Subject: A flying wing for flutter research

Hello,

We are a start-up that writes control software to stop wings from fluttering. Our first user, a university group, needs an aircraft to fly it on next summer. We want a remotely piloted flying wing with two turbojets and long, flexible wings that reach flutter within its speed range. One aircraft a year is enough.

It must fly at up to 70 m/s, stand 2.5 g, and land on a dry lakebed at 1.5 m/s of sink. It carries 36 kg of kerosene and 14 kg of water ballast, and should weigh 184 kg without them. We need ten control surfaces, each driven by itself, through at least 25 degrees either way and at 150 degrees a second or more. We supply the engines, 400 N each and 148 mm across the casing. Our instruments and ground supply run on 28 V.

We expect to break wings. When one goes, the body has to come down in one piece with the instruments. Two people should be able to change the wings in half a day, and later wings should come off the same tools.

The hangar door is 9.5 m wide. With its wings off, the body travels on its own wheels in a trailer 2.1 m wide and 3.6 m long inside.

We can spend 200,000 euros on the aircraft and its tools, without engines and instruments. The maker is a prototype shop that works metal, plastics and wood. It lays up no composites, and its nylon printer takes nothing longer than 700 mm.

Can you send us a proposal?

# The design

**Loads, and where the wing comes off**

The dry mass, fuel and water add up to 184 + 36 + 14 = 234 kg, so I size for 240 kg. That gives 240 · 9.81 · 2.5 = 5.9 kN of lift in a pull-up and ½ · 240 · 1.5² = 270 J in the landing. At 70 m/s the dynamic pressure is ½ · 1.225 · 70² = 3.0 kPa. It sets the servo torque and the suction on the hatches.

A flying wing has no tail, so the outer surfaces must lie well behind the centre of gravity to control pitch. I sweep the outer wing 32 degrees, which puts the tip's leading edge 2.86 m aft of the nose. The span is 8.53 m, which leaves almost half a metre at each side of the hangar door.

The wing could part at the kink, 1,260 mm from the centreline, where the section is simple. The body would then be 2.52 m wide and would not enter the trailer. I part it at 485 mm instead, and the wheels become the widest thing on the body.

**Skins without laminates**

Moulded laminate would be lightest, but the shop does not make it, and pressed aluminium needs costly dies. The body and inner wings curve both ways, so I vacuum form them from polycarbonate, 3.4 and 2.7 mm thick. Polycarbonate has about a thirtieth of aluminium's stiffness. It closes the shape, while aluminium frames and spars carry the load.

The outer wing keeps one section from kink to tip, so its skin bends only one way. There I use 1 mm 7075 sheet, cut by laser and rolled. Polycarbonate would leave the bending to spars only about 40 mm deep.

I estimate 59 MPa in these skins at 2.5 g. Unsupported between the spar flanges, 255 mm apart, a 1 mm skin buckles at 4 · 64,000 · (1/255)² = 4 MPa. A skin thick enough to stand alone would be about 2.5 mm, even though its stress falls as it thickens. Over the inner half of the outer wing, four phenolic webs, 54 mm apart, raise the figure between them to 88 MPa for far less mass. Further out there are two, and none near the tip. Laser-cut phenolic ribs hold the webs upright.

The outer spars are 7075 channels extruded with flanges that follow the skins. The control surfaces are sawn from two extruded profiles of glass-filled nylon, one of them for the flaps. These dies serve both wings and every later pair.

**The kink and the joint**

The inner trailing edge sweeps forward while the outer one sweeps aft. A rear spar that simply followed it would pass the outer wing's load on as twist in soft skins. A 6 mm diagonal spar therefore carries the outer rear spar straight on to the front joint post. A milled 7075 fitting, 30 mm deep, ties the spars together at the kink.

Three pairs of milled 7075 posts join each wing to the body. Each pair has an M12 bolt above the skin and one below, within reach once the fairings are off. The wing first slides onto three 10 mm shear pins, which keep it in line while the bolts go in. They cannot stop it from tipping off, so a padded trestle carries the outer wing whenever the bolts are loose. Two come with the aircraft, adjustable around 580 mm high. Each stands under the rib 2.75 m from the centreline, outboard of the wing's own centre of gravity. I estimate the joint's moment at 2,180 N m. If the front pair took all of it, with bolts 234 mm apart, the lower one would see 9.3 kN, or 110 MPa over 84 mm².

**Ten surfaces, one type of servo**

Each wing has four outer surfaces of 786 mm and an inner flap of 680 mm. A servo in the belly of the wing drives each one through a pushrod. Putting the servo on the hinge line would save the rod, but a 30 mm case does not fit a surface 27 mm thick.

The arm is 50 mm long and the horn 66 mm, so 14 N m at the servo gives 18 N m at the surface. Full dynamic pressure over an outer surface, taken at mid-chord, asks for 3,000 · 0.786 · 0.122² / 2 = 17.6 N m. The flap asks for 26 N m, which only the 36 N m peak covers. An eleventh servo of the same type steers the nose wheel.

**Engines, fuel and recovery**

Engines buried in the body would need ducts, and would heat polycarbonate. I set them on the rear deck, in clamps bored to 151 mm over 1.5 mm of glass tape. An aluminium mount carries each engine's load down to the rear frame. The printed pylon round it is only a fairing, under a steel heat shield.

Two rotomoulded nylon tanks of 23.8 litres lie in the middle of the body. The water goes into a 7 litre tank in each wing root. Further out, the sweep would put it behind the centre of gravity.

If a wing breaks, the rest cannot glide. A rocket pulls a parachute up through a break-away hatch. Its four straps hang on the body's joint posts, so a lost wing takes none of them with it.

**Legs**

The main legs are one 7075 spring bow, 80 by 20 mm, cut by laser and rolled. Two sprung struts would need machining and damping of their own. With 570 mm of overhang and 290 mm from clamp to centreline, a wheel gives 570² · (570/3 + 290) / EI = 0.041 mm per newton. If the main wheels take all 270 J, each sees 2.6 kN, and the bow bends to 274 MPa at the clamps. Holes in the belly rails let it move 152 mm, to suit the weighed aircraft. The nose leg has a gas spring of 1,300 to 1,750 N over 50 mm, which takes 76 J.

**Small pieces, leads and assembly**

Hatches, fairings and leading edges are printed in PA12, which needs no tools. The joint fairings are up to 1,196 mm long, so each is printed in two halves. Frames and ribs are flat laser-cut plates, and most serve left and right.

Servos, wheels, parachute and most electronics are bought, while two circuit boards, for power and for servo signals, are my own. Each servo has its own fuse. A wing's loom ends in one keyed plug on a service loop, and no fluid line crosses the joint.

Frames and ribs are bonded into the lower shell first, and the nose leg goes in. Tanks, trays and avionics follow, then the upper shell, main legs, engines and wings. Batteries and parachute go in through the hatches. The nose cap is screwed on only after weighing, because the trim ballast sits behind it: four steel plates of 0.9 kg.

**Check**

- Water: met, 14 litres for 14 kg. Fuel: not shown. The tanks hold 47.6 litres, about 38 kg of kerosene, but the aircraft stands nose up and traps air ahead of their mid-length vents. The fill must be worked out, and the vents moved forward if it is under 45 litres.
- Dry mass: missed. I estimate 211 kg against 184, the price of metal and polycarbonate in place of laminate. Can you accept that, or should another maker lay up skins, spars and frames in laminate, at extra cost? Skins alone would not save the 27 kg.
- 2.5 g: missed when full. I sized for 240 kg, and at 261 kg the same load is only 2.3 g. Up to 240 kg it is still to be tested. The skin strip ahead of the rear spar is 69 mm wide and buckles at about 54 MPa, against an estimated 47. A sharp gust may wrinkle it. Wings and joint must be sized anew for at least 261 · 9.81 · 2.5 = 6.4 kN. That may add mass and stiffness.
- Landing: to be tested. At 261 kg the bow reaches 286 MPa, against a yield of about 500. The nose leg's share is an estimated 84 J, so tyre and rubber ring must take the other 8 J. If a sum shows that they cannot, the leg needs a stronger spring or more stroke.
- 70 m/s: to be tested. With 800 N of thrust and 7.2 m² of wing, the drag coefficient must stay under 0.037, or less as thrust falls with speed. I have yet to work out the drag.
- Flutter within that range: to be tested. Aluminium skins may make the wing stiffer than you want. The flutter speed must be calculated before release, and skins or spars changed if it exceeds 70 m/s.
- Control surfaces: ten, through 30 degrees either way against your 25, met. The speed of 200 degrees a second, against your 150, asks 264 of the servo in mid-travel, up to about 340 at one end, and is to be tested. The flaps can hold full deflection at top speed only briefly, and the outer surfaces have only a few percent in hand, so the servos' heating needs a sum.
- Engines: fit met. The clamps fit the 148 mm casing, 151 − 2 · 1.5. The mount's strength under 400 N is not shown yet.
- 28 V: met on the ground socket, missed in flight. The batteries give a nominal 25.9 V, from 7 · 4.2 = 29.4 V when full to 7 · 3.2 = 22.4 V when nearly empty. Equipment for 28 V aircraft normally takes 22 to 30 V. Please check that your instruments do; if not, they need a converter, whose place, cooling and mass are still to be worked out.
- Broken wing: to be tested. The parachute is rated for 270 kg, only 3% above the full aircraft. Its opening load at 70 m/s must first be checked against straps and posts.
- Wing change: to be tested. Each wing has 16 fairing screws, six bolts and one plug, and the nose cap has four screws.
- Later wings: met. The forming moulds and extrusion dies can be used again.
- Hangar: met, 8.54 m of 9.5 over the winglet screws. Trailer: met, 1.82 m of 2.1 over the axles and 3.16 m of 3.6 with the boom.
- Printer: met. The longest piece is 598 mm, of 700.
- Price: not costed. Formed skins, flat laser-cut plates and one servo type throughout serve it, but aircraft and tools must be priced against your 200,000 euros.
- Next summer: not shown. There is no schedule yet.

Balance is the other weak spot. I estimate the dry centre of gravity at 1,494 mm from the nose, with the aft limit at 1,500. One ballast plate moves it by less than 6 mm, so every new pair of wings calls for a weighing. If the ballast then has to change, a bonded nose cap would have to be cut free, which does not fit into your half day. Four M5 screws therefore hold the cap to the former that carries the plates. The lines behind it are laid 150 mm slack, so that it comes forward, and a slot in each plate passes over them.

The model that follows shows the cap's screws and the slotted plates, but neither the slack in the lines nor the trestles. A stronger wing and a converter are not in it yet. Next come:

1. Your answer on the dry mass.
2. The wing's strength and flutter speed.
3. The instruments' supply.
4. A new sum of mass and balance, which must stay within the parachute's 270 kg and the aft limit.
5. Price, schedule and the other sums left open above.

All five hold up release.

design.py (build123d, millimetres) builds the pieces and their assembly, and ends with product, the parts list, where each made piece names the folder of its shop programs. Its other words: bodies: what moves as one, the first standing still; joins: how the copies of a body hold; joints: a tree, each at 0 in the pose drawn; stops: copies that meet at the end of a range; loops: pins that close a linkage; rolls: how it runs on the floor; cables: drawn only; order: each copy with the way it comes from, and how far; show: about six seconds of the product at work; along: threaded on before the wire is fixed; carries: the load of its use; yearly: how many are made in a year; spec: the ratings, loads, sizes and flows of such a product; drives: what moves each axis; balances: it walks, flies, swims or balances. Part 1 of 5:

FILE: design.py
"""Flexible-wing research aircraft: a twin-turbojet flying wing with ten control surfaces."""

import math
from functools import cache

from build123d import *


# Aircraft axes: x along the left wing, y aft from the nose, z up from the body's chord plane.
LEFT, RIGHT = HANDS = 1, -1
TOP, BELLY = FACES = 1, -1
UP, DOWN, FORE, AFT = (0, 0, 1), (0, 0, -1), (0, -1, 0), (0, 1, 0)
NOSE_HEIGHT, GROUND_PITCH = 640, 2.5
STANCE = Pos(0, 0, NOSE_HEIGHT) * Rot(-GROUND_PITCH, 0, 0)
BOND, EDGE_FIT = 0.15, 0.05  # glue line of elastic polyurethane; the gap where a square edge meets a sloping skin
SEAM = 0.6  # gap round a hatch
SLOT_PLAY, LEAD_IN = 0.2, 0.5
CLEAR = {3: 3.4, 4: 4.5, 5: 5.5, 6: 6.6, 8: 8.4, 12: 12.5}
WASHER_T = {4: 0.8, 6: 1.6}


def corners(x0, x1, y0, y1, radius):
    return [(x0, y0, radius), (x1, y0, radius), (x1, y1, radius), (x0, y1, radius)]


# Planform
SPAN, SWEEP, CHORD = 8534, 32, 610
TAN, COS, SIN = (f(math.radians(SWEEP)) for f in (math.tan, math.cos, math.sin))
APEX_Y = 210  # where the leading edges would meet
JOINT_X, JOINT_GAP, KINK_X, WING_Z = 485, 1.2, 1260, 62
KINK_Y = APEX_Y + TAN * KINK_X
RISE = WING_Z / (KINK_X - JOINT_X)
EDGE_HALF = 1.5  # half the thickness of a trailing edge

BODY_LENGTH, TAIL_SWEEP, TAIL_ROUND = 2286, 22, 20
NOSE_SLOPE, NOSE_ROUND, GLOVE_BLEND = 2.1, 160, 30
SHELL_WALL = 3.4
BATTEN_X, BATTEN_T, BATTEN_W = (145, 480), 12, 16
BODY_ROWS = {  # x, height, y of the crest, fullness ahead of it, hollowness behind it
    TOP: [(0, 188, 1050, 2.3, 1.7), (120, 184, 1060, 2.4, 1.8), (240, 167, 1080, 2.5, 2.0), (360, 141, 1105, 2.4, 2.2),
          (485, 122, 1130, 2.4, 2.5), (600, 114, 1150, 2.4, 2.7)],
    BELLY: [(0, 225, 940, 2.9, 1.5), (120, 220, 955, 2.9, 1.5), (240, 192, 1000, 2.4, 1.6), (360, 130, 1050, 2.2, 1.8),
            (485, 85, 1100, 2.4, 2.0), (600, 70, 1140, 2.4, 2.2)],
}
CAP_LENGTH, CAP_WALL, CAP_DROOP, CAP_SPIGOT = 150, 6, 48, 10
BOOM_D, BOOM_WALL, BOOM_LENGTH, BOOM_SOCKET, BOOM_Z, BOOM_DROOP = 16, 1.5, 720, 100, -38, 1.5
PROBE_LENGTH = 255
CAMERA_D, CAMERA_Y, CAMERA_Z, CAMERA_LENGTH = 30, 12, -80, 50

# Trim ballast: steel plates bolted to a former behind the nose cap, as many as the weighing asks for
FORMER_Y, FORMER_T, FORMER_HALF = 170, 8, 110
BALLAST_D, BALLAST_BORE, BALLAST_T, BALLAST_Z, BALLAST_PCD, BALLAST_PLATES = 200, 60, 4, -20, 140, 4
BALLAST_SLOT = 8  # passes over the lines in the bore, one by one
# The nose cap stands on the same former with four feet, outside the ballast, and is screwed to it from the front
CAP_SCREW_X, CAP_SCREW_Y, CAP_SCREW_Z, CAP_BOSS_D, CAP_FOOT_D, CAP_RECESS_D = 82, 144, (62, -92), 16, 11, 10

# Frames, keels, ribs and trays
FRAME_T, RIB_T, TAB = 4, 3, 30
NOSE_FRAME_Y, FRONT_FRAME_Y, MID_FRAME_Y, REAR_FRAME_Y = 481, 932, 1543, 1787
NOSE_BAY, MID_BAY, AFT_BAY = [(a + FRAME_T / 2, b - FRAME_T / 2)
                              for a, b in ((NOSE_FRAME_Y, FRONT_FRAME_Y), (FRONT_FRAME_Y, MID_FRAME_Y), (MID_FRAME_Y, REAR_FRAME_Y))]
FRAME_HALF, BULKHEAD_HALF = 482, 195
KEEL_GAP, BAY_WALL_X, SIDE_RIB_X, FORE_RIB_Y = 45, 247, 414, 640
KEEL_X = (KEEL_GAP + RIB_T) / 2
KEEL_TABS, CENTRE_TABS, FORE_TABS, SIDE_TABS, AFT_TABS = (-165, -100), (-110, 90), (0,), (-45, 50), (3,)
BAY_TABS = (1050, 1420)
TRAY_T, TRAY_BEND, TRAY_FLANGE, TRAY_SCREW_Z = 3, 4, 32, 22
FLOOR_Z, DECK_Z, AFT_TRAY_Z = -63, -5, -73
TRAYS = {  # bay, underside, x at the front, x at the rear, x of the flange screws
    "Nose floor": (NOSE_BAY, FLOOR_Z, (-190, 190), (-380, 380), (-160, 160)),
    "Left deck": (MID_BAY, DECK_Z, (4, 410), (4, 410), (50, 205, 360)),
    "Right deck": (MID_BAY, DECK_Z, (-410, -4), (-410, -4), (-50, -205, -360)),
    "Aft tray": (AFT_BAY, AFT_TRAY_Z, (-270, 270), (-270, 270), (-200, 200)),
}
TRAY_HOLE_D, POWER_HOLE, SIGNAL_HOLE, ARMING_HOLE = 22, (-100, 750), (245, 755), (-270, 755)
FUEL_HOLE, BRAKE_HOLE, BRAKE_HOLE_Y = (62, 1706), (-59, 1590), 1640
GROMMET_BORE, KEY_HOLE_D = 17, 12
TRAY_WINDOWS = {  # a hand reaches the belly's switches and the nose leg's collar through the first
    "Nose floor": [corners(-225, -135, 630, 765, 20), corners(85, 205, 795, 855, 20), corners(35, 105, 530, 695, 20),
                   corners(-105, -35, 530, 695, 20)],
    "Left deck": [corners(65, 185, 1125, 1285, 25), corners(65, 185, 1310, 1470, 25), corners(275, 385, 1280, 1500, 25)],
    "Right deck": [corners(-175, -75, 1000, 1150, 25), corners(-175, -75, 1380, 1480, 25), corners(-385, -275, 1280, 1500, 25)],
}
TANK_SECTION = [(8, -10), (8, -148), (180, -148), (404, -66), (404, -10)]  # 23.8 litres each, for 18 kg of fuel
TANK_Y, TANK_LENGTH, TANK_ROUND, TANK_WALL = 1240, 570, 22, 2.5
TANK_PORT, PORT_D, TANK_VENT_X, VENT_HOSE_Z = (70, -112), 12, 317, 44
TANK_BEAD_X, TANK_BEAD_R, TANK_BEAD_DEPTH = (135, 260), 20, 6
TANK_CRADLE_Y, TANK_CRADLE_HALF, TANK_CRADLE_Z = (1040, 1420), 370, -168
# Keel and cradles part the belly under the tanks into six cells; each drains at its lowest point
BILGE_D, BILGE_X, BILGE_Y = 6, 15, (TANK_CRADLE_Y[0] - 10, TANK_CRADLE_Y[0] + 20, TANK_CRADLE_Y[1] + 10)

# Wing joint: three tension posts a side, bolted above and below the skin
POST_T, POST_W, EAR_W, EAR_H, JOINT_BOLT_H = 25, 50, 22, 28, 16
POST_SCREW_X, POST_SCREW_EDGE = (13, 37), 12
SHEAR_PIN_D, SHEAR_PIN_LENGTH, SHEAR_PIN_DEPTH, SHEAR_PIN_PLAY = 10, 30, 18, 0.03  # the wing hangs on them while it is bolted
ANCHOR_H, ANCHOR_EDGE, ANCHOR_T = 16, 11, 3  # the parachute's bridle, over the wing bolt
POSTS = {"Front": (FRONT_FRAME_Y, 1), "Mid": (MID_FRAME_Y, -1), "Rear": (REAR_FRAME_Y, 1)}  # frame, side of it

# Hatches, as corners (x, y, radius) on the left
HATCH_LAP, HATCH_LEDGE, HATCH_EDGE, FLANGE_T, PANEL_LIP = 12, 20, 10, 7, 8
HATCHES = {  # outline, number of screws
    "nose": ([(38, 530, 30), (128, 530, 45), (335, 901, 36), (38, 901, 30)], 15),
    "bay": (corners(22, 230, 965, 1516, 32), 24),
    "pump": (corners(44, 190, 1580, 1720, 30), 12),
}
PANELS = {"fuel": corners(262, 372, 1215, 1514, 30), "oval": corners(292, 368, 1590, 1830, 34), "tail": corners(58, 170, 2035, 2150, 26)}
VENT = corners(60, 195, 1462, 1478, 5)
HARDPOINT = corners(-65, 65, 1830, 2010, 12)
HARDPOINT_SCREWS = [(x, y) for x in (-50, 0, 50) for y in (1845, 1895, 1945, 1995)]
STRAP_W, STRAP_T, STRAP_END_X = 38, 2, JOINT_X - EAR_W - ANCHOR_T
CHUTE_X, CHUTE_Y, PACK_W, PACK_LENGTH, PACK_H = 126, 1297, 155, 365, (152, 126)  # 7.8 litres, under an opening of 168 x 511
LID_INSET, LID_GAP, BRIDGE_W, BRIDGE_T, BRIDGE_Y = 16, 1, 3, 1, (1010, 1240, 1420)
RISER_X = {hand: CHUTE_X + hand * (PACK_W + STRAP_T) / 2 for hand in HANDS}
STRAPS = {"Left front": (1145, LEFT, 990), "Right front": (1145, RIGHT, 990), "Left rear": (1458, LEFT, 1755),
          "Right rear": (1458, RIGHT, 1760)}  # y at the pack, side, y at the post
FAIRING_WALL, FAIRING_TAB_D, FAIRING_TAB_H = 2.5, 18, 5
FAIRING_ROWS = {  # y, half width, height over the skin
    TOP: [(858, 12, 8), (885, 40, 34), (945, 56, 58), (1100, 60, 63), (1300, 60, 72), (1560, 57, 86), (1800, 48, 84), (1950, 26, 58),
          (2054, 6, 14)],
    BELLY: [(820, 14, 12), (850, 42, 32), (925, 58, 43), (1100, 60, 43), (1400, 60, 49), (1650, 57, 57), (1800, 50, 62), (1900, 33, 62),
            (1950, 10, 34)],
}
FAIRING_SLOT = corners(JOINT_X + 25, JOINT_X + 33, 1130, 1175, 3.5)
FAIRING_SCREW_Y = {TOP: (1070, 1390, 1490, 1640), BELLY: (1010, 1320, 1450, 1700)}

PANEL_WALL = 2.7
# The diagonal spar carries the outer rear spar straight on to the front post, so that the sweep does not twist the skins
SPAR_T = {"Front": 8, "Mid": 5, "Rear": 8, "Diagonal": 6}
SPAR_HOLES = {"Front": (130, 255, 370), "Mid": (120, 250, 370), "Rear": (), "Diagonal": (165, 305, 430, 535)}
SPAR_ROOT_X, SPAR_BEND_X, MID_SPAR_END_X, DIAGONAL_SHORT, DIAGONAL_SCREW_Z = 488, 565, 992, 42, (-20, 50)
HARD_BEND = 8  # 7075 bends to no less than 8 x its thickness
ROOT_RIB_X, WING_RIB_T, SCREWED_RIB_T = 596, 5, 8
INNER_RIBS = {  # x, from y, to y
    "Root nose rib": (ROOT_RIB_X, 620, 928), "Root box rib": (ROOT_RIB_X, 1000, 1478), "Root aft rib": (ROOT_RIB_X, 1503, 1754),
    "Mid nose rib": (900, 800, 984), "Mid box rib": (900, 1004, 1176), "Aft box rib": (1020, 1265, 1488),
    "Splice rib": (1080, 1068, 1256), "Kink rib": (1257, 1126, 1354)}
KINK_WINDOW, CLOSING_RIB_X = (1245, WING_Z + 4, 160, 35), INNER_RIBS["Kink rib"][0] + WING_RIB_T + BOND
FITTING_H, FITTING_Z, FITTING_TIP_W, FITTING_THREAD, FITTING_BAR_X = 30, -1, 22, 18, (1216, 1232)
FITTING_LEGS = {  # length, width at the root and first screw, inboard and outboard
    "Front": [(280, 44, 85), (280, 40, 85)], "Rear": [(120, FITTING_TIP_W, 36), (235, 34, 70)], "Diagonal": [(200, 34, 86)]}
INBOARD, OUTBOARD = 0, 1
ROW_PITCH, RIB_ROW_Y, RIB_ROW_COUNT, SPAR_ROW_START, SPAR_ROW_COUNT = 30, 1525, 8, 40, 9
DIAGONAL_ROW_START, DIAGONAL_ROW_PITCH, DIAGONAL_ROW_COUNT = 120, 60, 11
# Water ballast lies in the root bay, abreast of the fuel; its filler and drain are under the joint's fairings
WATER_X, WATER_WALL, WATER_ROUND = (SPAR_ROOT_X, ROOT_RIB_X - WING_RIB_T / 2 - BOND), 1.5, 6
WATER_SIDE = [(INNER_RIBS["Root box rib"][1], 84), (TANK_Y, 84), (1485, 54)]  # y, half height
WATER_BAFFLES, WATER_BAFFLE_H, WATER_SPIGOT, WATER_SPIGOT_PLAY = 5, 100, 4, 0.3
WATER_NECK, WATER_NECK_D, WATER_NECK_BORE, WATER_NECK_H, WATER_CAP_D = (515, 1220), 28, 18, 108, 32
WATER_VENT_D = 2  # the tank breathes through its filler cap

# Outer wing: u along the leading edge from the kink, n aft and square to it.
NORMAL_CHORD = CHORD * COS
SKIN_T, SKIN_FRONT, SKIN_REAR, SKIN_REAR_H, CREST_N = 1, 70, 385, 15.5, 195
EDGE_WALL, COVER_T = 1.5, 2
CREST_H = {TOP: 32, BELLY: 27}
SKIN_R = {f: ((SKIN_REAR - CREST_N) ** 2 + (h - SKIN_REAR_H) ** 2) / (2 * (h - SKIN_REAR_H)) for f, h in CREST_H.items()}
FRONT_SPAR_N, FRONT_FLANGE, REAR_SPAR_N, REAR_FLANGE, WEB_T, CAP_T, REAR_SPAR_GAP = 55, 35, 345, 29, 3, 3, 27
OUTER_RIB_U, OUTER_RIB_T, LOOM_N = (400, 660, 1200, 1440, 1880, 2240, 2785, 3030, 3300), 5, 302
SPAN_WEB_T, SPAN_WEB_PITCH, SPAN_WEB_CHORD, HALVING_Z, FIBRE_N = 2, 54, 9, 2, 93
SPAN_WEB_BOND = {TOP: BOND, BELLY: 0.18}
SPAN_WEB_N = [CREST_N + (k - 1.5) * SPAN_WEB_PITCH for k in range(4)]
SPAN_WEBS = {  # n, from u, to u
    "Side web": (SPAN_WEB_N[::3], 290, 1892), "Crest web": (SPAN_WEB_N[1:3], 200, 1866), "Short web": (SPAN_WEB_N[1:3], 1868, 2780)}
DRAIN_U, DRAIN_D = (300, 750, 930, 1110, 1660, 1950, 2720, 3150), 3
SADDLE_U, SADDLE_PITCH, SADDLE_H = (2120, 2930, 3200), 28, 8
TIP_RAIL_U, TIP_RAIL_LENGTH, TIP_RAIL_W, TIP_RAIL_H, TIP_RAIL_RAMP = 2800, 790, 10, 8, 60
WINGLET_T, WINGLET_FACE_T = 19, 0.5
TIP_X = SPAN / 2 - WINGLET_T
TIP_CAP_W, TIP_SPIGOT = 58, 30
TIP_CAP_WALL, TIP_BLOCK_W = 3, 36
TIP_U, SKIN_U = (TIP_X - KINK_X) / COS, (TIP_X - TIP_CAP_W - KINK_X) / COS
OUTER_SPAR_ENDS = 4, SKIN_U - BOND
EDGE_ROOT, EDGE_LONG, EDGE_SHORT, EDGE_COUNT = 500, 570, 150, 4
WINGLET = [(-30, 0, 16), (90, -48, 200), (395, -103, 150), (472, -180, 12), (792, -146, 10), (770, 5, 12), (1205, 645, 10), (850, 645, 12),
           (400, 205, 400)]
WINGLET_ROUND, WINGLET_BEVEL, WINGLET_EDGE_T = 6, 45, 4
WINGLET_WINDOWS = [[(380, -88, 8), (401, -92, 15), (476, -167, 8), (739, -139, 8), (717, 17, 15), (1135, 633, 8), (855, 633, 8),
                    (407, 195, 100), (380, 182, 8)],
                   [(125, -42, 8), (320, -77, 8), (320, 154, 8), (125, 61, 8)]]  # filled with rigid foam
FOAM_SLOT_START, FOAM_SLOT_W, FOAM_WEB, FOAM_SLOT_ANGLE, FOAM_SLOT_COUNT, FOAM_SLOT_R = (550, 292), 40, 12, 45, 8, 3
BRACKET_Y, BRACKET_FOOT, BRACKET_UPRIGHT, BRACKET_T, BRACKET_W = (100, 350), 50, 30, 4, 30
BRACKET_BOLT_X, BRACKET_SCREW_Z, NUT_POCKET_AF, NUT_POCKET_DEPTH = 35, 15, 10.4, 18
PAD_H = {TOP: 30, BELLY: 26}

# Control surfaces
HINGE_N, SURFACE_START, SURFACE_PITCH, SURFACE_GAP, SURFACE_R = 395, 414, 790, 4, 13.5
SURFACE_LENGTH, SURFACE_CHORD, SURFACE_HORN = SURFACE_PITCH - SURFACE_GAP, NORMAL_CHORD - HINGE_N, 178
FLAP_X, FLAP_LENGTH, FLAP_CHORD, FLAP_R, FLAP_HORN, FLAP_SHROUD, FLAP_HINGE_END = 540, 680, 160, 18.5, 420, 21, 100
PROFILE_WALL, PROFILE_FLAT = 1.5, 22
HINGE_END, HINGE_W, HINGE_EYE_R, NOTCH_DEPTH, NOTCH_R = 45, 20, 10.5, 19, 6.5
HINGE_SCREW_N, HINGE_SCREW_U, HINGE_SLOT, HINGE_HEEL_R, SHOE_SCREW_Z = 361, 4.5, (20, 11, 4), 4.5, 6
NOTCH_W = (20.6, 42)  # the inner hinge locates the surface, the outer one floats
PIN_D, HINGE_PIN_LENGTH, HINGE_BEARING_D, HINGE_BEARING_W, HINGE_SHOULDER_D = 5, 80, 14, 6, 11
KEEPER_D, KEEPER_LENGTH, KEEPER_U = 2, 26, 30  # a spring pin through the surface and each hinge pin
SENSOR_W, SENSOR_HUB_D, SENSOR_SOCKET_N, SENSOR_PLUG_LENGTH, SENSOR_LEAD_U, SENSOR_LEAD_D = 7, 9, 20, 10, 80, 5
HORN_N, HORN_DROP, HORN_W, HORN_BASE, HORN_BASE_T, HORN_SCREW_U = 13, 66, 15, 40, 10, 12
SLEEVE_D, SLEEVE_WALL, SLEEVE_HOLE_D, SLEEVE_DRAW = 8, 1.5, 8.2, 0.2
LEVER_T, ARM_LENGTH, ARM_SQUARE, ARM_RADII = 6, 50, 10, (12, 6)
ARM_EAR_W, ARM_EAR_H, ARM_SLIT, PINCH_SCREW_Y = 16, 18, 1.5, 14
SERVO_W, SERVO_T, SERVO_LENGTH, SERVO_SHAFT_D, SERVO_STANDOUT = 70, 30, 112, 14, 5
SERVO_HOLES = [(x, z) for x in (-25, 25) for z in (-40, -100)]
SERVO_REACH, FLAP_SERVO_Z = HINGE_N - CREST_N, -18
ROD_CENTRES = math.hypot(SERVO_REACH + HORN_N, HORN_DROP - ARM_LENGTH)
ROD_END_W, ROD_END_LENGTH, ROD_ENGAGED, ROD_THREAD = 8, 27, 10, 18
SERVO_BAY = corners(-150, 30, -62, 62, 12)
COVER_SCREWS = [(u, n) for u in (-140, 20) for n in (-52, 52)]
COVER_LEDGE, ARM_SLOT, FLAP_ARM_SLOT = 16, (9, 90), corners(-4.5, 13, -45, 56, 3)

# Landing gear
TYRE_D, TYRE_W, RIM_D, HUB_W, HUB_PCD = 178, 58, 76, 50, 50
BEARING_BORE, BEARING_D, BEARING_W, SPACER_D, SPACER_W = 15, 32, 9, 20, 6
TRACK, MAIN_AXLE_Y, NOSE_AXLE_Y = 1720, 1737, 785
MAIN_AXLE_Z, NOSE_AXLE_Z = [(TYRE_D / 2 - NOSE_HEIGHT + y * math.sin(math.radians(GROUND_PITCH))) / math.cos(math.radians(GROUND_PITCH))
                            for y in (MAIN_AXLE_Y, NOSE_AXLE_Y)]
BOW_T, BOW_W, BOW_TIP_W, BOW_BEND_X, BOW_FOOT_X, BOW_ANGLE, BOW_TOE = 20, 80, 50, 450, 790, 27, 34
BOW_R = HARD_BEND * BOW_T
BOW_CAMBER = 5
RAIL_X, RAIL_T, RAIL_TOP, RAIL_BOTTOM, RAIL_END_Y, RAIL_SCREW_Z = 290, 20, -15, -174, 1965, (-30, -58)
RAIL_PITCH, RAIL_HOLES, RAIL_THREAD = 38, 8, 24  # five places for the bow: 152 of adjustment
CUSHION_T, CUSHION_FITTED = 5, 4  # rubber above and below the bow lets it rock as it springs
BOW_Z, CLAMP_SPAN, CLAMP_T, CLAMP_DEPTH = RAIL_BOTTOM - CUSHION_FITTED - BOW_T / 2, 3 * RAIL_PITCH, 14, BOW_T + 2 * CUSHION_FITTED
AXLE_COLLAR = (TRACK - HUB_W - BOW_T) / 2 - BOW_FOOT_X
AXLE_FLANGE_D, AXLE_FLANGE_W, AXLE_THREAD, RELIEF_D, RELIEF_W = 28, 12, 17, 9.4, 4
JOURNAL_D = BEARING_BORE - 0.02
DISC_D, DISC_T, DISC_BORE, DISC_SPACER_D, DISC_SPACER_T = 120, 6, 40, 60, 12  # a stop from 30 m/s heats a disc by 250 K at most
CALIPER_REACH, CALIPER_SCREW_Y, CALIPER_ANGLE, CALIPER_EAR, BOW_LUG = 48, 13, 105, 60, 10
FORK_TOP, FORK_CROWN, FORK_LEG, FORK_W, FORK_TOE, FORK_BORE = -395, 25, 8, 30, 17, 20
FORK_GAP = HUB_W + 2 * SPACER_W
HOUSING_Z, HOUSING_H, HOUSING_L, BUSH_D, BUSH_LENGTH, BUSH_FLANGE = -213, 108, 65, 36, 18, 4
HOUSING_SCREWS = [(y, z) for y in (-24, 24) for z in (16, 92)]
STRUT_D, STRUT_FOOT_D, STRUT_BORE, STRUT_TOP, STROKE, BUMP_H = 28, 32, 22.5, -80, 50, 10
STRUT_BOTTOM = FORK_TOP + BUMP_H + STROKE
SLIDE_BUSH_D, SLIDE_BUSH_LENGTH, SLIDE_SPAN = 23, 20, 108  # H7 for two ISO 3547 bushes 20 x 23 x 20
PISTON_D, PISTON_TOP = 19.96, STRUT_BOTTOM + SLIDE_SPAN + 1
GUIDE_PIN_Z, GUIDE_SLOT_W, GUIDE_SLOT_LENGTH, BOOT_LENGTH = -309, 6.1, STROKE + BUMP_H / 2, 78
CROSS_PIN_D, CROSS_PIN_LENGTH, GUIDE_PIN_LENGTH = 6, 40, 30
COLLAR_D, COLLAR_H, COLLAR_Z = 40, 18, HOUSING_Z + HOUSING_H + BUSH_FLANGE + 0.3
CROSS_PIN_Z, THRUST_Z = COLLAR_Z + COLLAR_H / 2, HOUSING_Z - BUSH_FLANGE
TILLER_Z, TILLER_T, TILLER_HUB_D, TILLER_PCD, STRUT_FLANGE_T = -251, 16, 52, 42, 8
STEER_X, STEER_LINK = (KEEL_GAP - SERVO_T) / 2, 100
TILLER_LENGTH = STEER_X + ARM_LENGTH
BLISTER_PLAN = [(-34, 742, 16), (78, 742, 16), (78, 925, 60), (42, 990, 24), (2, 990, 24), (-34, 925, 60)]
BLISTER_Z, BLISTER_ROUND, BLISTER_SLOT, BLISTER_SPOTS = -270, 13, STRUT_FOOT_D + 8, [(-44, 800), (-44, 905), (88, 800), (88, 905)]

# Engines
ENGINE_X, ENGINE_Y, ENGINE_Z, ENGINE_D = 237, 1795, 202, 148
CRADLE_Y, CRADLE_W, CRADLE_RING, CRADLE_FOOT, CRADLE_DROP, CRADLE_GRIP, CRADLE_RECESS_D = (1950, 2020), 20, 6, 44, 90, 6, 14
LUG_X, LUG_T, LUG_SCREW_X, CLAMP_GAP, BAND_T, BAND_R, BAND_FLAT = 95, 10, 88, 1, 2, 2, 2
CLAMP_BORE = ENGINE_D + 3  # over a glass tape that keeps the casing's heat from the clamp
MOUNT_T, MOUNT_Y, MOUNT_SCREW_Z, MOUNT_THREAD, SHIELD_T, SHIELD_GAP = 16, (1940, 2030), (43, -22), 20, 1, 3
MOUNT_SLOT = corners(ENGINE_X - MOUNT_T / 2 - SHIELD_GAP, ENGINE_X + MOUNT_T / 2 + SHIELD_GAP, MOUNT_Y[0] - 6, MOUNT_Y[1] + 6, 5)
ENGINE_RIB_X, ENGINE_RIB_END_Y = ENGINE_X - (MOUNT_T + RIB_T) / 2 - BOND, 2060
PYLON_FLANGE = corners(ENGINE_X - 43, ENGINE_X + 43, 1742, 2085, 24)
PYLON_DOUBLER = corners(ENGINE_X - 45, ENGINE_X + 45, 1796, 2080, 12)
PYLON_Y, PYLON_W = (1815, 1905, 2060), 46  # toe, top front, rear
PYLON_SCREWS = [(ENGINE_X + x, y) for x in (-34, 34) for y in (1815, 1895, 1975, 2055)]
LEAD_HOLE_Y, LEAD_HOLE_D = 1764, 24

# Bought equipment: tray, x, y, length, width, height, grams
BASE_T, BASE_EAR, SOCKET_D, SOCKET_H = 3, 12, 14, 10
EQUIPMENT = {
    "Main battery": ("Nose floor", (70, -70), 612, 190, 110, 125, 5400, "Li-ion battery pack 25.9 V 35 Ah with protection and thermistor"),
    "Main contactor": ("Nose floor", (-15,), 790, 60, 60, 45, 260, "battery and ground power contactor 28 V 100 A, an 80 A fuse on each input"),
    "Termination receiver": ("Nose floor", (205,), 680, 80, 60, 30, 250, "flight termination receiver 28 V with relay outputs"),
    "Termination battery": ("Nose floor", (-207,), 826, 80, 60, 45, 420,
                            "Li-ion battery pack 25.9 V 2.5 Ah with protection and thermistor"),
    "Command receiver": ("Nose floor", (280,), 835, 90, 60, 30, 300, "command link receiver 28 V 3 W"),
    "Air data unit": ("Nose floor", (-280,), 835, 90, 60, 30, 350, "air data computer 28 V 3 W"),
    "Flight computer": ("Right deck", (-125,), 1075, 180, 150, 85, 3200, "flight control computer 28 V 35 W"),
    "Inertial unit": ("Right deck", (-125,), 1262, 110, 110, 80, 2000, "inertial navigation unit with GPS 28 V 15 W"),
    "Data recorder": ("Right deck", (-125,), 1430, 130, 150, 70, 2400, "data acquisition unit 28 V 25 W"),
    "Strain interrogator": ("Right deck", (-330,), 1075, 220, 120, 55, 2600, "fibre optic strain interrogator 28 V 30 W"),
    "Telemetry transmitter": ("Left deck", (330,), 1015, 100, 80, 35, 600, "telemetry transmitter 28 V 40 W"),
    "Video transmitter": ("Left deck", (330,), 1145, 100, 80, 35, 550, "video transmitter 28 V 30 W"),
    "Parachute container": ("Left deck", (CHUTE_X,), CHUTE_Y, PACK_LENGTH + 3, PACK_W + 5, 70, 500,
                            "ballistic recovery parachute for 270 kg, packed in an open container"),
    "Parachute rocket": ("Left deck", (CHUTE_X,), 1043, 90, 90, 140, 2300, "parachute rocket launcher with electric igniter"),
    "Engine battery": ("Aft tray", (117, -117), 1650, 56, 82, 72, 650, "LiFe battery pack 9.9 V 6.4 Ah with protection and thermistor"),
    "Engine controller": ("Aft tray", (238, -238), 1620, 80, 50, 28, 180, "turbine control unit 10 V"),
    "Fuel pump": ("Aft tray", (186, -186), 1620, 85, 44, 44, 320, "gear fuel pump 10 V with filter"),
    "Fuel valve": ("Aft tray", (135, -135), 1735, 40, 36, 30, 90, "fuel shut-off solenoid valve 10 V, normally closed"),
    "Engine relay": ("Aft tray", (238, -238), 1718, 36, 38, 30, 50, "sealed relay 30 A, normally open, coil 24 V"),
    "Header tank": ("Aft tray", (0,), 1672, 165, 90, 90, 380, "air trap header tank 1 litre"),
}
SOCKET_PITCH = 18
SOCKET_COLUMNS = {"Flight computer": 4, "Data recorder": 3, "Inertial unit": 2, "Video transmitter": 2, "Telemetry transmitter": 2,
                  "Termination receiver": 3, "Air data unit": 2, "Engine relay": 2,
                  "Engine controller": 2, "Main contactor": 3, "Header tank": 2, "Parachute container": 0, "Parachute rocket": 0}
STUD_D, STUD_X, BATTERY_SCREW_X = 5.5, 35, 5  # a main battery slides under two studs, and is screwed down below its hatch
ROUND_EQUIPMENT = {"Fuel pump": Axis.Y, "Header tank": Axis.Y, "Parachute rocket": Axis.Z}
SKIN_FITTINGS = {  # face, places
    "GPS antenna": (TOP, [(32, 400), (-88, 425)]),
    "Rod antenna": (TOP, [(0, 685)]),
    "Link antenna": (TOP, [(0, 1020)]),
    "Tail antenna": (TOP, [(0, 2185)]),
    "Blade antenna": (BELLY, [(0, 712)]),
    "Video antenna": (BELLY, [(0, 420)]),
    "Wing camera": (BELLY, [(462, 2040)]),
    "Ground power socket": (BELLY, [(-100, 680)]),
    "Master switch": (BELLY, [(-160, 700)]),
    "Arming switch": (BELLY, [(-220, 700)]),
    "Fuel coupling": (BELLY, [(120, 850), (-120, 850)]),
    "Fuel vent": (BELLY, [(330, 1600), (-330, 1600)]),
}
FITTING_HOLE_D, FITTING_FLANGE_D, GROUND_HOLE_D = 14, 26, 26
ROOT_PLUG_Y, ROOT_PLUG_Z, ROOT_PLUG_D, ROOT_PLUG_FLAT = 860, 15, 28, 12.8


# ---------------------------------------------------------------- the outer mould line

def blend(rows, x):
    """The values of a table at x, on a smooth curve through its rows."""
    k = max([0, *(i for i in range(len(rows) - 1) if rows[i][0] <= x)])
    a, b, c, d = rows[max(k - 1, 0)], rows[k], rows[k + 1], rows[min(k + 2, len(rows) - 1)]
    step = c[0] - b[0]
    t = (x - b[0]) / step
    return [(1 + 2 * t) * (1 - t) ** 2 * b[i] + t * t * (3 - 2 * t) * c[i]
            + step * t * (1 - t) * ((1 - t) * (c[i] - a[i]) / (c[0] - a[0]) - t * (d[i] - b[i]) / (d[0] - b[0])) for i in range(1, len(b))]


def body_edges(x):
    """Leading and trailing edge of the centrebody: the forebody runs into the wing's glove."""
    forebody, glove = math.hypot(NOSE_SLOPE * x, NOSE_ROUND) - NOSE_ROUND, APEX_Y + TAN * math.hypot(x, TAIL_ROUND)
    tail = BODY_LENGTH - math.tan(math.radians(TAIL_SWEEP)) * (math.hypot(x, TAIL_ROUND) - TAIL_ROUND)
    return (forebody + glove - math.hypot(forebody - glove, GLOVE_BLEND)) / 2, tail


def body_zone(x, s, face):
    """y and z of the centrebody at the fraction s of its chord."""
    front, rear = body_edges(x)
    rows = BODY_ROWS[face]
    height, crest, full, hollow = blend([(-rows[1][0], *rows[1][1:]), *rows], abs(x))
    y = front + s * (rear - front)
    if y < crest:
        return y, face * height * math.sqrt(max(1 - ((crest - y) / (crest - front)) ** full, 0))
    v = (y - crest) / (rear - crest)
    return y, face * (height * (1 - hollow * v ** 2 + (hollow - 1) * v ** 3) + EDGE_HALF * v ** 2)


def aerofoil(n, face):
    """Height of the outer wing's section: a round nose, the arc of the skin, and a wedge."""
    radius = SKIN_R[face]
    if n > SKIN_REAR:
        return SKIN_REAR_H + (EDGE_HALF - SKIN_REAR_H) * (n - SKIN_REAR) / (NORMAL_CHORD - SKIN_REAR)
    if n >= SKIN_FRONT:
        return CREST_H[face] - radius + math.sqrt(radius ** 2 - (n - CREST_N) ** 2)
    height, rise, k = aerofoil(SKIN_FRONT, face), SKIN_FRONT * (CREST_N - SKIN_FRONT) / radius, max(n, 0) / SKIN_FRONT
    return 2 * (height - rise) * math.sqrt(k) + (2 * rise - height) * k


def panel_zone(x, s, face):
    """y and z of the inner wing, ruled from the body's side to the kink."""
    k = (abs(x) - JOINT_X) / (KINK_X - JOINT_X)
    root, kink = body_zone(JOINT_X, s, face), (KINK_Y + s * CHORD, WING_Z + face * aerofoil(s * NORMAL_CHORD, face))
    return tuple(a + k * (b - a) for a, b in zip(root, kink))


def skin(x, y, face, zone=None):
    """z of the skin over a point of the plan, and its outward normal."""
    zone = zone or (body_zone if abs(x) <= JOINT_X else panel_zone)

    def height(x, y):
        front, rear = zone(x, 0, face)[0], zone(x, 1, face)[0]
        return zone(x, (y - front) / (rear - front), face)[1]

    normal = Vector(height(x - 0.5, y) - height(x + 0.5, y), height(x, y - 0.5) - height(x, y + 0.5), 1)
    return height(x, y), normal.normalized() * face


def skin_z(x, y, face, depth=0, zone=None):
    z, normal = skin(x, y, face, zone)
    return z - depth / normal.Z


def inside_z(x, y, face, lining=0):
    """Where a frame or rib ends: just clear of the inside of the skin, or of what lines it."""
    return skin_z(x, y, face, (SHELL_WALL if abs(x) <= JOINT_X else PANEL_WALL) + lining + EDGE_FIT)


def seat(point, axis, across=None):
    return Location(Plane(origin=point, z_dir=axis, x_dir=across))


def on_skin(x, y, face, depth=0):
    z, normal = skin(x, y, face)
    return seat(Vector(x, y, z) - normal * depth, normal, Vector(AFT).cross(normal))


def mould_point(zone, x, t, face, depth):
    """The point of station x that lies depth under the skin; t is the root of the chord fraction."""
    def point(x, t):
        y, z = zone(x, t * t, face)
        return Vector(x, y, z if t >= 0 else 2 * zone(x, 0, face)[1] - z)

    source, spot = x, point(x, t)
    for _ in range(5 if depth else 0):
        normal = (point(source + 0.1, t) - point(source - 0.1, t)).cross(point(source, t + 1e-4) - point(source, t - 1e-4))
        spot = point(source, t) - normal.normalized() * face * depth
        source += x - spot.X
    return Vector(x, spot.Y, spot.Z)


def curve(points):
    return Edge.make_spline([Vector(p) for p in points], parameters=list(range(len(points))))


@cache
def mould(zone, face, depth):
    """One half of the body or of the left inner wing, depth under the skin. It runs past its trim lines."""
    stations, count = (steps(-JOINT_X - 10, JOINT_X + 10, 50), 36) if zone is body_zone else (range(JOINT_X - 15, KINK_X + 20, 115), 40)
    sections = []
    for x in stations:
        points = [mould_point(zone, x, 1.006 * k / count, face, depth) for k in range(count + 1)]
        floor = points[0].Z - 25 * face
        skirt = [points[-1], (x, points[-1].Y + 3, floor), (x, points[0].Y - 3, floor), points[0]]
        sections.append(Wire([curve(points), *Wire.make_polygon(skirt, close=False).edges()]))
    return Solid.make_loft(sections)


def layer(x0, x1, y0, y1, face, outer, inner, zone=None):
    """What lies between two depths under the skin, over a rectangle of the plan."""
    sections = []
    for x in steps(x0, x1, max(round((x1 - x0) / 14), 3)):
        high, low = ([(x, y, skin_z(x, y, face, depth, zone)) for y in steps(y0, y1, max(round((y1 - y0) / 45), 6))]
                     for depth in (outer, inner))
        sections.append(Wire([curve(high), Edge.make_line(high[-1], low[-1]), curve(low[::-1]), Edge.make_line(low[0], high[0])]))
    return Solid.make_loft(sections)


def patch(outline, face, outer, inner):
    """The same, over any outline."""
    box = outline.bounding_box()
    with BuildPart() as part:
        add(layer(box.min.X - 4, box.max.X + 4, box.min.Y - 4, box.max.Y + 4, face, outer, inner))
        extrude(outline, amount=400, both=True, mode=Mode.INTERSECT)
    return part.part


# ---------------------------------------------------------------- sketches and features that many pieces share

def steps(start, end, count):
    return [start + (end - start) * k / count for k in range(count + 1)]


def rounded(points, grow=0):
    """A polygon through (x, y) or (x, y, radius)."""
    with BuildSketch() as sketch:
        Polygon(*[p[:2] for p in points], align=None)
        for x, y, radius in (p for p in points if len(p) > 2):
            fillet(sketch.vertices().sort_by_distance((x, y))[0], radius)
        if grow:
            offset(amount=grow)
    return sketch.sketch


def mirrored(points, hand=RIGHT):
    return [(hand * p[0], *p[1:]) for p in points]


def symmetric(half):
    return half + mirrored(half[::-1])


def ring(points, outside, inside):
    return rounded(points, outside) - rounded([(x, y, r + inside) if r <= inside else (x, y, r) for x, y, r in points], -inside)


def bores(places, diameter, depth, above=0):
    """Holes that go in at each place, against its z."""
    return [place * Solid.make_cylinder(diameter / 2, depth + above, Plane.XY.offset(-depth)) for place in places]


def turned(profile):
    """A solid of revolution about z through (radius, z)."""
    with BuildPart() as part:
        with BuildSketch(Plane.XZ):
            add(rounded(profile))
        revolve(axis=Axis.Z)
    return part.part


def sleeve(outside, bore, length):
    with BuildPart() as part:
        with BuildSketch():
            Circle(outside / 2)
            Circle(bore / 2, mode=Mode.SUBTRACT)
        extrude(amount=length)
    return part.part


def plate(outline, thickness, windows=(), slots=(), holes=()):
    """A flat piece about z = 0, with round-cornered windows and square slots (x, y, w, h), and holes (x, y, d)."""
    with BuildPart() as part:
        with BuildSketch():
            add(outline)
            for x, y, w, h in windows:
                with Locations((x, y)):
                    RectangleRounded(w, h, min(w, h) / 3, mode=Mode.SUBTRACT)
            for x, y, w, h in slots:
                with Locations((x, y)):
                    Rectangle(w + SLOT_PLAY, h + SLOT_PLAY, mode=Mode.SUBTRACT)
            for x, y, d in holes:
                with Locations((x, y)):
                    Circle(d / 2, mode=Mode.SUBTRACT)
        extrude(amount=thickness / 2, both=True)
    return part.part


def right_hand(piece):
    with BuildPart() as part:
        add(piece.mirror(Plane.YZ))
    return part.part


def plan_of(places):
    return [(p.position.X, p.position.Y) for p in places]


def room(plan, u, thickness, face, lining=0):
    """How far a plate that stands on plan(u, w) can reach toward the skin."""
    return face * min(face * inside_z(*plan(u, w), face, lining) for w in (-thickness / 2, thickness / 2))


def web(plan, start, end, thickness, top=None, bottom=None, tabs=(), top_lining=0):
    """The outline of an upright plate between the skins, or up to a straight top or bottom."""
    stations = steps(start, end, max(round((end - start) / 20), 6))
    with BuildSketch() as sketch:
        with BuildLine():
            rims = []
            for face, level in ((TOP, top), (BELLY, bottom)):
                if level is None:
                    rims.append(Spline(*[(u, room(plan, u, thickness, face, top_lining if face == TOP else 0)) for u in stations]))
                else:
                    rims.append(Line((start, level), (end, level)))
            for t in (0, 1):
                Line(rims[0] @ t, rims[1] @ t)
        make_face()
        for x, y, w, h in tabs:
            with Locations((x, y)):
                Rectangle(w, h)
    return sketch.sketch


def across(y):
    return lambda u, w: (u, y + w)


def lengthwise(x):
    return lambda u, w: (x + w, u)


# ---------------------------------------------------------------- shells, hatches and fairings

def post_y(post):
    frame_y, side = POSTS[post]
    return frame_y + side * (FRAME_T + POST_T) / 2


def post_notch(post):
    return corners(JOINT_X - EAR_W - 4, JOINT_X + EAR_W + 4, post_y(post) - POST_T / 2 - 2, post_y(post) + POST_T / 2 + 2, 4)


def fairing_screws(face):
    """Seats of the screws round the left fairing, inboard and outboard."""
    spots = [(JOINT_X + side * round(blend(FAIRING_ROWS[face], y)[0] + 6), y) for y in FAIRING_SCREW_Y[face] for side in (-1, 1)]
    return [seat((x, y, skin_z(x, y, face) + face * FAIRING_TAB_H), (0, 0, face)) for x, y in spots]


BLISTER_SCREWS = [seat((x, y, skin_z(x, y, BELLY) - FAIRING_TAB_H), DOWN) for x, y in BLISTER_SPOTS]


def shell_holes(face):
    holes = [(x, y, GROUND_HOLE_D if name == "Ground power socket" else FITTING_HOLE_D) for name, (side, spots) in SKIN_FITTINGS.items()
             if side == face for x, y in spots]
    paired = [(x, y, 6) for x, y in plan_of(fairing_screws(face)) if x < JOINT_X]
    if face == TOP:
        paired += [(x, y, 5) for x, y in plan_of(on_skin(*p, TOP, SHELL_WALL / 2)
                for p in PYLON_SCREWS)] + [(ENGINE_X, LEAD_HOLE_Y, LEAD_HOLE_D)]
        holes += [(x, y, 5) for x, y in plan_of(on_skin(*p, TOP, SHELL_WALL / 2) for p in HARDPOINT_SCREWS)]
    else:
        holes += [(0, NOSE_AXLE_Y, 46), (0, BRAKE_HOLE_Y, TRAY_HOLE_D)]  # nose leg, brake leads
        holes += [(x, y, 6) for x, y in BLISTER_SPOTS]
        paired += [(BILGE_X, y, BILGE_D) for y in BILGE_Y]
    return holes + paired + mirrored(paired)


def shell_plan(face):
    """The trimmed outline of a shell, with its openings."""
    paired = [post_notch(post) for post in POSTS]
    if face == TOP:
        paired += [outline for outline, _ in HATCHES.values()] + [*PANELS.values(), MOUNT_SLOT]
    else:
        paired.append(corners(RAIL_X - RAIL_T / 2 - 2, RAIL_X + RAIL_T / 2 + 2, AFT_BAY[0] - 2, AFT_BAY[1] + 2, 4))
    with BuildSketch() as sketch:
        with BuildLine():
            tail = Spline(*[(x, body_edges(x)[1]) for x in steps(-JOINT_X, JOINT_X, 48)])
            Polyline(tail @ 0, (-JOINT_X, CAP_LENGTH), (JOINT_X, CAP_LENGTH), tail @ 1)
        make_face()
        add([rounded(mirrored(outline, hand)) for outline in paired for hand in HANDS], mode=Mode.SUBTRACT)
        if face == BELLY:
            with Locations((STEER_X, NOSE_AXLE_Y + STEER_LINK)):
                RectangleRounded(SERVO_T + 4, SERVO_W + 4, 4, mode=Mode.SUBTRACT)
        for x, y, d in shell_holes(face):
            with Locations((x, y)):
                Circle(d / 2, mode=Mode.SUBTRACT)
    return sketch.sketch


def shell(face):
    with BuildPart() as part:
        add(mould(body_zone, face, 0))
        extrude(Pos(0, 0, face * BOND / 2) * shell_plan(face), amount=300, dir=(0, 0, face), mode=Mode.INTERSECT)
        add(mould(body_zone, face, SHELL_WALL), mode=Mode.SUBTRACT)
    return part.part


def make_seam_batten():
    """Inside the leading edge: both shells lap onto it, and it lines them up"""
    def reach(x, face):
        low, high = 0, 0.3
        while high - low > 1e-5:
            middle = (low + high) / 2
            point = mould_point(body_zone, x, middle, face, SHELL_WALL + EDGE_FIT)
            low, high = (middle, high) if face * point.Z < BATTEN_T / 2 else (low, middle)
        return point.Y

    edge = [(x, max(reach(x, face) for face in FACES)) for x in steps(*BATTEN_X, 24)]
    with BuildSketch() as sketch:
        with BuildLine():
            rims = [Spline(*[(x, y + aft) for x, y in edge]) for aft in (0, BATTEN_W)]
            for t in (0, 1):
                Line(rims[0] @ t, rims[1] @ t)
        make_face()
    return plate(sketch.sketch, BATTEN_T)


def cap_section(y, inset=0):
    """A cross-section of the nose cap, which droops toward its tip."""
    low, high = 0, JOINT_X
    while high - low > 1e-6:
        middle = (low + high) / 2
        low, high = (middle, high) if body_edges(middle)[0] < y else (low, middle)
    droop = CAP_DROOP * (1 - y / CAP_LENGTH) ** 2
    points = []
    for k in range(24):
        x, face = low * math.cos(k * math.pi / 12), TOP if k < 12 else BELLY
        z = skin(x, y, face)[0] * (1 - inset / abs(skin(0, y, face)[0]))
        points.append(Vector(x * (1 - inset / low), y, z - droop))
    return Wire([Edge.make_spline(points, periodic=True, parameters=list(range(25)))])


BOOM_SEAT = Pos(0, 0, BOOM_Z) * Rot(90 + BOOM_DROOP, 0, 0) * Pos(0, 0, -BOOM_SOCKET)
CAMERA_SEAT = seat((0, CAMERA_Y + CAMERA_LENGTH, CAMERA_Z), FORE)
CAP_SEATS = [seat((hand * CAP_SCREW_X, CAP_SCREW_Y, z), FORE) for hand in HANDS for z in CAP_SCREW_Z]


def make_nose_cap():
    with BuildPart() as hollow:
        add(Solid.make_loft([cap_section(y, CAP_WALL) for y in steps(24, CAP_LENGTH + 1, 6)]))
        add(bores([BOOM_SEAT], BOOM_D + 9, 5, BOOM_SOCKET) + bores([CAMERA_SEAT], CAMERA_D + 8, 4, CAMERA_LENGTH), mode=Mode.SUBTRACT)
        add(bores(CAP_SEATS, CAP_BOSS_D, 10, CAP_LENGTH), mode=Mode.SUBTRACT)
    with BuildPart() as part:
        add(Solid.make_loft([cap_section((CAP_LENGTH - BOND) * t * t - (1 - t)) for t in steps(0.06, 1, 10)]))
        add(hollow.part, mode=Mode.SUBTRACT)
        spigot = Face(cap_section(CAP_LENGTH, CAP_WALL - 1.5), [cap_section(CAP_LENGTH, CAP_WALL + 4)])
        extrude(Pos(0, -3, 0) * spigot, amount=CAP_SPIGOT + 3, dir=AFT)
        add(bores([BOOM_SEAT], BOOM_D + 0.2, 0, 2 * BOOM_SOCKET) + bores([CAMERA_SEAT], CAMERA_D + 0.2, 0, 2 * CAMERA_LENGTH),
            mode=Mode.SUBTRACT)
        add(bores([BOOM_SEAT, CAMERA_SEAT], 11, 8, 1), mode=Mode.SUBTRACT)
        add(bores(CAP_SEATS, CAP_FOOT_D, FORMER_Y - FORMER_T / 2 - CAP_SCREW_Y))
        add(bores(CAP_SEATS, CLEAR[5], CAP_LENGTH) + bores(CAP_SEATS, CAP_RECESS_D, 0, CAP_LENGTH), mode=Mode.SUBTRACT)
    return part.part


def make_boom():
    return sleeve(BOOM_D, BOOM_D - 2 * BOOM_WALL, BOOM_LENGTH)


def strap_line(strap):
    """Start, end, and half the width measured along y."""
    y, hand, end_y = STRAPS[strap]
    start, end = Vector(RISER_X[hand], y), Vector(hand * STRAP_END_X, end_y)
    return start, end, STRAP_W / 2 / abs((end - start).normalized().X)


@cache
def hatch_screws(hatch, hand):
    """Evenly round the rim, but none under a strap."""
    outline, count = HATCHES[hatch]
    path = rounded(outline, -HATCH_EDGE).wire()
    spots = [(hand * p.X, p.Y) for p in (path @ (k / count) for k in range(count))]
    straps = [Edge.make_line(*strap_line(strap)[:2]) for strap in STRAPS]
    return [on_skin(x, y, TOP) for x, y in spots if all(line.distance_to((x, y)) > STRAP_W / 2 + 6 for line in straps)]


def hatch_lid(hatch, hand, openings=()):
    with BuildPart() as part:
        add(patch(rounded(mirrored(HATCHES[hatch][0], hand), -SEAM), TOP, 0, SHELL_WALL + BOND))
        add(bores(hatch_screws(hatch, hand), CLEAR[4], 6, 2), mode=Mode.SUBTRACT)
        for opening in openings:
            extrude(rounded(opening), amount=300, mode=Mode.SUBTRACT)
    return part.part

def hatch_flange(hatch, hand):
    """Bonded under the rim of the opening; carries the inserts"""
    with BuildPart() as part:
        add(patch(ring(mirrored(HATCHES[hatch][0], hand), HATCH_LAP, HATCH_LEDGE), TOP, SHELL_WALL + BOND, SHELL_WALL + FLANGE_T))
        add(bores(hatch_screws(hatch, hand), 5, 14), mode=Mode.SUBTRACT)
    return part.part


def make_parachute_hatch():
    """A screwed rim, and a lid that lies on the flange's ledge. Six bridges of 80 N each hold the lid until the rocket
    breaks them, pair by pair; the straps rise through open notches in its edges, so that it flies clear."""
    outline = HATCHES["bay"][0]
    gap = rounded(outline, -LID_INSET) - rounded(outline, -LID_INSET - LID_GAP)
    notches = [corners(start.X - 10, start.X + 10, start.Y - half - 4, start.Y + half + 4, 0.4) for start, _, half in map(strap_line, STRAPS)]
    with BuildPart() as part:
        add(hatch_lid("bay", LEFT, notches))
        add(patch(gap, TOP, BRIDGE_T, 2 * SHELL_WALL), mode=Mode.SUBTRACT)
        with BuildSketch():
            add(gap)
            with Locations(*[(CHUTE_X, y) for y in BRIDGE_Y]):
                Rectangle(2 * PACK_W, BRIDGE_W, mode=Mode.SUBTRACT)
        extrude(amount=300, mode=Mode.SUBTRACT)
    return part.part


def make_avionics_hatch():
    return hatch_lid("bay", RIGHT, [mirrored(VENT)])


@cache
def flush_panel(panel):
    """Bonded in from below, so that it does not come off"""
    with BuildPart() as part:
        add(patch(rounded(PANELS[panel], -SEAM), TOP, 0, SHELL_WALL + 1))
        add(patch(rounded(PANELS[panel], PANEL_LIP), TOP, SHELL_WALL + BOND, SHELL_WALL + 2))
    return part.part


def doubler(outline, screws, slot=None):
    """Bonded under the deck; carries the inserts"""
    with BuildPart() as part:
        add(patch(rounded(outline), TOP, SHELL_WALL + BOND, SHELL_WALL + FLANGE_T))
        add(bores([on_skin(*p, TOP) for p in screws], 5, 14), mode=Mode.SUBTRACT)
        if slot:
            extrude(rounded(slot), amount=ENGINE_Z, mode=Mode.SUBTRACT)
    return part.part


def fairing_loft(face, wall):
    rows = FAIRING_ROWS[face]
    start, end = rows[0][0] + 4 * wall, rows[-1][0] - 4 * wall
    sections = []
    for t in steps(0, 1, 30):
        y = start + (end - start) * (t - 0.12 * math.sin(2 * math.pi * t))
        half, height = (size - wall for size in blend(rows, y))
        base = skin_z(JOINT_X, y, face, 6)
        points = [Vector(JOINT_X + half * math.sin(a), y, base - face * (height + 6) * math.cos(a)) for a in steps(0, 2 * math.pi, 12)[:-1]]
        sections.append(Wire([Edge.make_spline(points, periodic=True, parameters=list(range(13)))]))
    return Solid.make_loft(sections)


@cache
def fairing(face):
    """The teardrop over the left wing joint, with a tab for each screw."""
    start, end = FAIRING_ROWS[face][0][0] - 10, FAIRING_ROWS[face][-1][0] + 10
    with BuildPart() as part:
        add(fairing_loft(face, 0))
        for screw in fairing_screws(face):
            with BuildSketch(Plane(screw.position - Vector(math.copysign(10, screw.position.X - JOINT_X), 0, 0))):
                SlotCenterToCenter(20, FAIRING_TAB_D)
            extrude(amount=-14 * face)
        add(fairing_loft(face, FAIRING_WALL), mode=Mode.SUBTRACT)
        add(layer(JOINT_X - 90, JOINT_X + 0.5, start, end, face, -0.1, 150, body_zone), mode=Mode.SUBTRACT)
        add(layer(JOINT_X - 0.5, JOINT_X + 90, start, end, face, -0.1, 150, panel_zone), mode=Mode.SUBTRACT)
        add(bores(fairing_screws(face), CLEAR[4], 16, 1), mode=Mode.SUBTRACT)
        if face == TOP:  # a slot vents it, and the straps come in under the inboard edge
            extrude(rounded(FAIRING_SLOT), amount=300, mode=Mode.SUBTRACT)
            for y0, y1 in ((964, 1036), (1670, 1786)):
                add(layer(JOINT_X - 75, JOINT_X - 20, y0, y1, TOP, -STRAP_T - 1.5, 5), mode=Mode.SUBTRACT)
    return part.part


def fairing_half(face, end):
    middle = (FAIRING_ROWS[face][0][0] + FAIRING_ROWS[face][-1][0]) / 2
    with BuildPart() as part:
        add(fairing(face))
        split(bisect_by=Plane((0, middle, 0), z_dir=end).offset(BOND))
    return part.part


def strap(name):
    """Bought webbing: it rises from the side of the pack, is taped across the deck, and ends in a plate on a joint post."""
    start, end, half = strap_line(name)
    sections = []
    for t in steps(0, 1, 24):
        p = start + (end - start) * t
        sections.append(Wire.make_polygon([(p.X, p.Y + w, skin_z(p.X, p.Y + w, TOP, -BOND - lift))
                                           for w, lift in ((-half, 0), (half, 0), (half, STRAP_T), (-half, STRAP_T))]))
    root_z = DECK_Z + min(PACK_H) - 35
    post = name.split()[1].title()
    way = math.copysign(1, end.Y - post_y(post))
    near, far = [(y, skin_z(end.X, y, TOP, -STRAP_T / 2)) for y in (end.Y - way * (half + 3), end.Y + way * (half + 3))]
    eye = [(post_y(post) + way * a * ANCHOR_EDGE, anchor_z(post) + b * ANCHOR_EDGE, 8) for a, b in ((1, 1), (-1, 1), (-1, -1))]
    with BuildPart() as part:
        add(Solid.make_loft(sections))
        extrude(Plane.YZ.offset(end.X - math.copysign(0.2, end.X)) * rounded([near, far, (far[0], far[1] + 12, 3), *eye]),
                amount=ANCHOR_T + 0.2, dir=(end.X, 0, 0))
        add(bores([seat((end.X, post_y(post), anchor_z(post)), (1, 0, 0))], CLEAR[8], 5, 5), mode=Mode.SUBTRACT)
        with BuildSketch(Plane.XY.offset(root_z)):
            with Locations(start):
                Rectangle(STRAP_T, STRAP_W - 4)
        extrude(amount=skin_z(start.X, start.Y, TOP) + STRAP_T + 2 - root_z)
    return part.part


# ---------------------------------------------------------------- frames, ribs, trays and tanks

def tab_slots(x, heights):
    return [(place, z, RIB_T, TAB) for place in {x, -x} for z in heights]


def end_tabs(ends, heights):
    return [(y, z, 2 * FRAME_T - 1, TAB) for y in ends for z in heights]


def tray_screws(tray):
    bay, z, _, _, spots = TRAYS[tray]
    return [seat((x, y + way * TRAY_T, z + TRAY_SCREW_Z), (0, way, 0)) for y, way in zip(bay, (1, -1)) for x in spots]


def post_limits(post):
    """Top and bottom of a post's body, which fits inside the body and inside the wing."""
    return [face * math.floor(min(face * room(across(post_y(post)), JOINT_X + x, POST_T, face) for x in (-POST_W, 0, POST_W)) - 1)
            for face in FACES]


def post_screws(spar):
    """Distance from the joint, and z."""
    top, bottom = spar_root(spar)
    heights = DIAGONAL_SCREW_Z if spar == "Diagonal" else (top - POST_SCREW_EDGE, bottom + POST_SCREW_EDGE)
    return [(x, round(z)) for x in POST_SCREW_X for z in heights]


def shear_pin_z(post):
    return round(sum(spar_root(post)) / 2)


def joint_bolt_z(post, face):
    return round(skin_z(JOINT_X, post_y(post), face)) + face * JOINT_BOLT_H


def anchor_z(post):
    return joint_bolt_z(post, TOP) + ANCHOR_H


def frame(y, half, windows, slots, rails=False):
    holes = [(s.position.X, s.position.Z, 4) for tray in TRAYS for s in tray_screws(tray) if abs(s.position.Y - y) < 2 * FRAME_T]
    paired = [(JOINT_X - x, z, CLEAR[8]) for post in POSTS if POSTS[post][0] == y for x, z in post_screws(post)]
    paired += [(RAIL_X, z, CLEAR[8]) for z in RAIL_SCREW_Z if rails]
    if y == MID_FRAME_Y:
        paired.append((TANK_VENT_X, VENT_HOSE_Z, TRAY_HOLE_D))
    if y == REAR_FRAME_Y:
        paired += [(ENGINE_X, z, CLEAR[8]) for z in MOUNT_SCREW_Z]
    return plate(web(across(y), -half, half, FRAME_T), FRAME_T, windows + mirrored([w for w in windows if w[0]]), slots,
                 holes + paired + mirrored(paired))


BALLAST_HOLES = [Rot(0, 0, 45 + 90 * k) * Pos(BALLAST_PCD / 2, 0, 0) for k in range(4)]


def make_nose_former():
    """Carries the nose cap and the trim ballast; the boom's lines and the camera's lead pass through the middle of former and plates."""
    ballast = [(0, 0, BALLAST_BORE), *((x, z, 5) for x, z in plan_of(BALLAST_HOLES))]
    holes = [(x, BALLAST_Z + z, d) for x, z, d in ballast] + [(s.position.X, s.position.Z, 5) for s in CAP_SEATS]
    return plate(web(across(FORMER_Y), -FORMER_HALF, FORMER_HALF, FORMER_T), FORMER_T, holes=holes)


def make_ballast_plate():
    with BuildPart() as part:
        add(sleeve(BALLAST_D, BALLAST_BORE, BALLAST_T))
        with Locations(*BALLAST_HOLES):
            Hole(CLEAR[5] / 2)
        with Locations((0, -BALLAST_D / 2, 0)):
            Box(BALLAST_SLOT, BALLAST_D, 4 * BALLAST_T, mode=Mode.SUBTRACT)
    return part.part


def make_nose_bulkhead():
    return frame(NOSE_FRAME_Y, BULKHEAD_HALF, [(0, 55, 260, 100), (100, -110, 100, 60)], tab_slots(KEEL_X, KEEL_TABS))


def make_front_frame():
    slots = tab_slots(KEEL_X, KEEL_TABS) + tab_slots(0, CENTRE_TABS) + tab_slots(SIDE_RIB_X, FORE_TABS + SIDE_TABS)
    return frame(FRONT_FRAME_Y, FRAME_HALF, [(125, 82, 170, 80), (320, 66, 100, 50), (130, -118, 170, 76)], slots)


def make_mid_frame():
    slots = tab_slots(0, CENTRE_TABS) + tab_slots(SIDE_RIB_X, SIDE_TABS + AFT_TABS)
    return frame(MID_FRAME_Y, FRAME_HALF, [(125, 66, 170, 56), (110, -108, 150, 46)], slots, rails=True)


def make_rear_frame():
    """Its top edge steps down under the oval panels."""
    inner, outer = PANELS["oval"][0][0] - 12, PANELS["oval"][1][0] + 12
    relief = [(x, round(inside_z(x, REAR_FRAME_Y, TOP)) + z) for x, z in ((inner, -5), (outer, -5), (outer, 9), (inner, 9))]
    with BuildPart() as part:
        add(frame(REAR_FRAME_Y, FRAME_HALF, [(125, 10, 160, 56)], tab_slots(SIDE_RIB_X, AFT_TABS) + tab_slots(ENGINE_RIB_X, AFT_TABS),
                  rails=True))
        for hand in HANDS:
            extrude(rounded(mirrored(relief, hand)), amount=FRAME_T, both=True, mode=Mode.SUBTRACT)
    return part.part


STEER_SERVO = seat((STEER_X, NOSE_AXLE_Y + STEER_LINK, TILLER_Z + LEVER_T + SERVO_STANDOUT), DOWN, FORE)
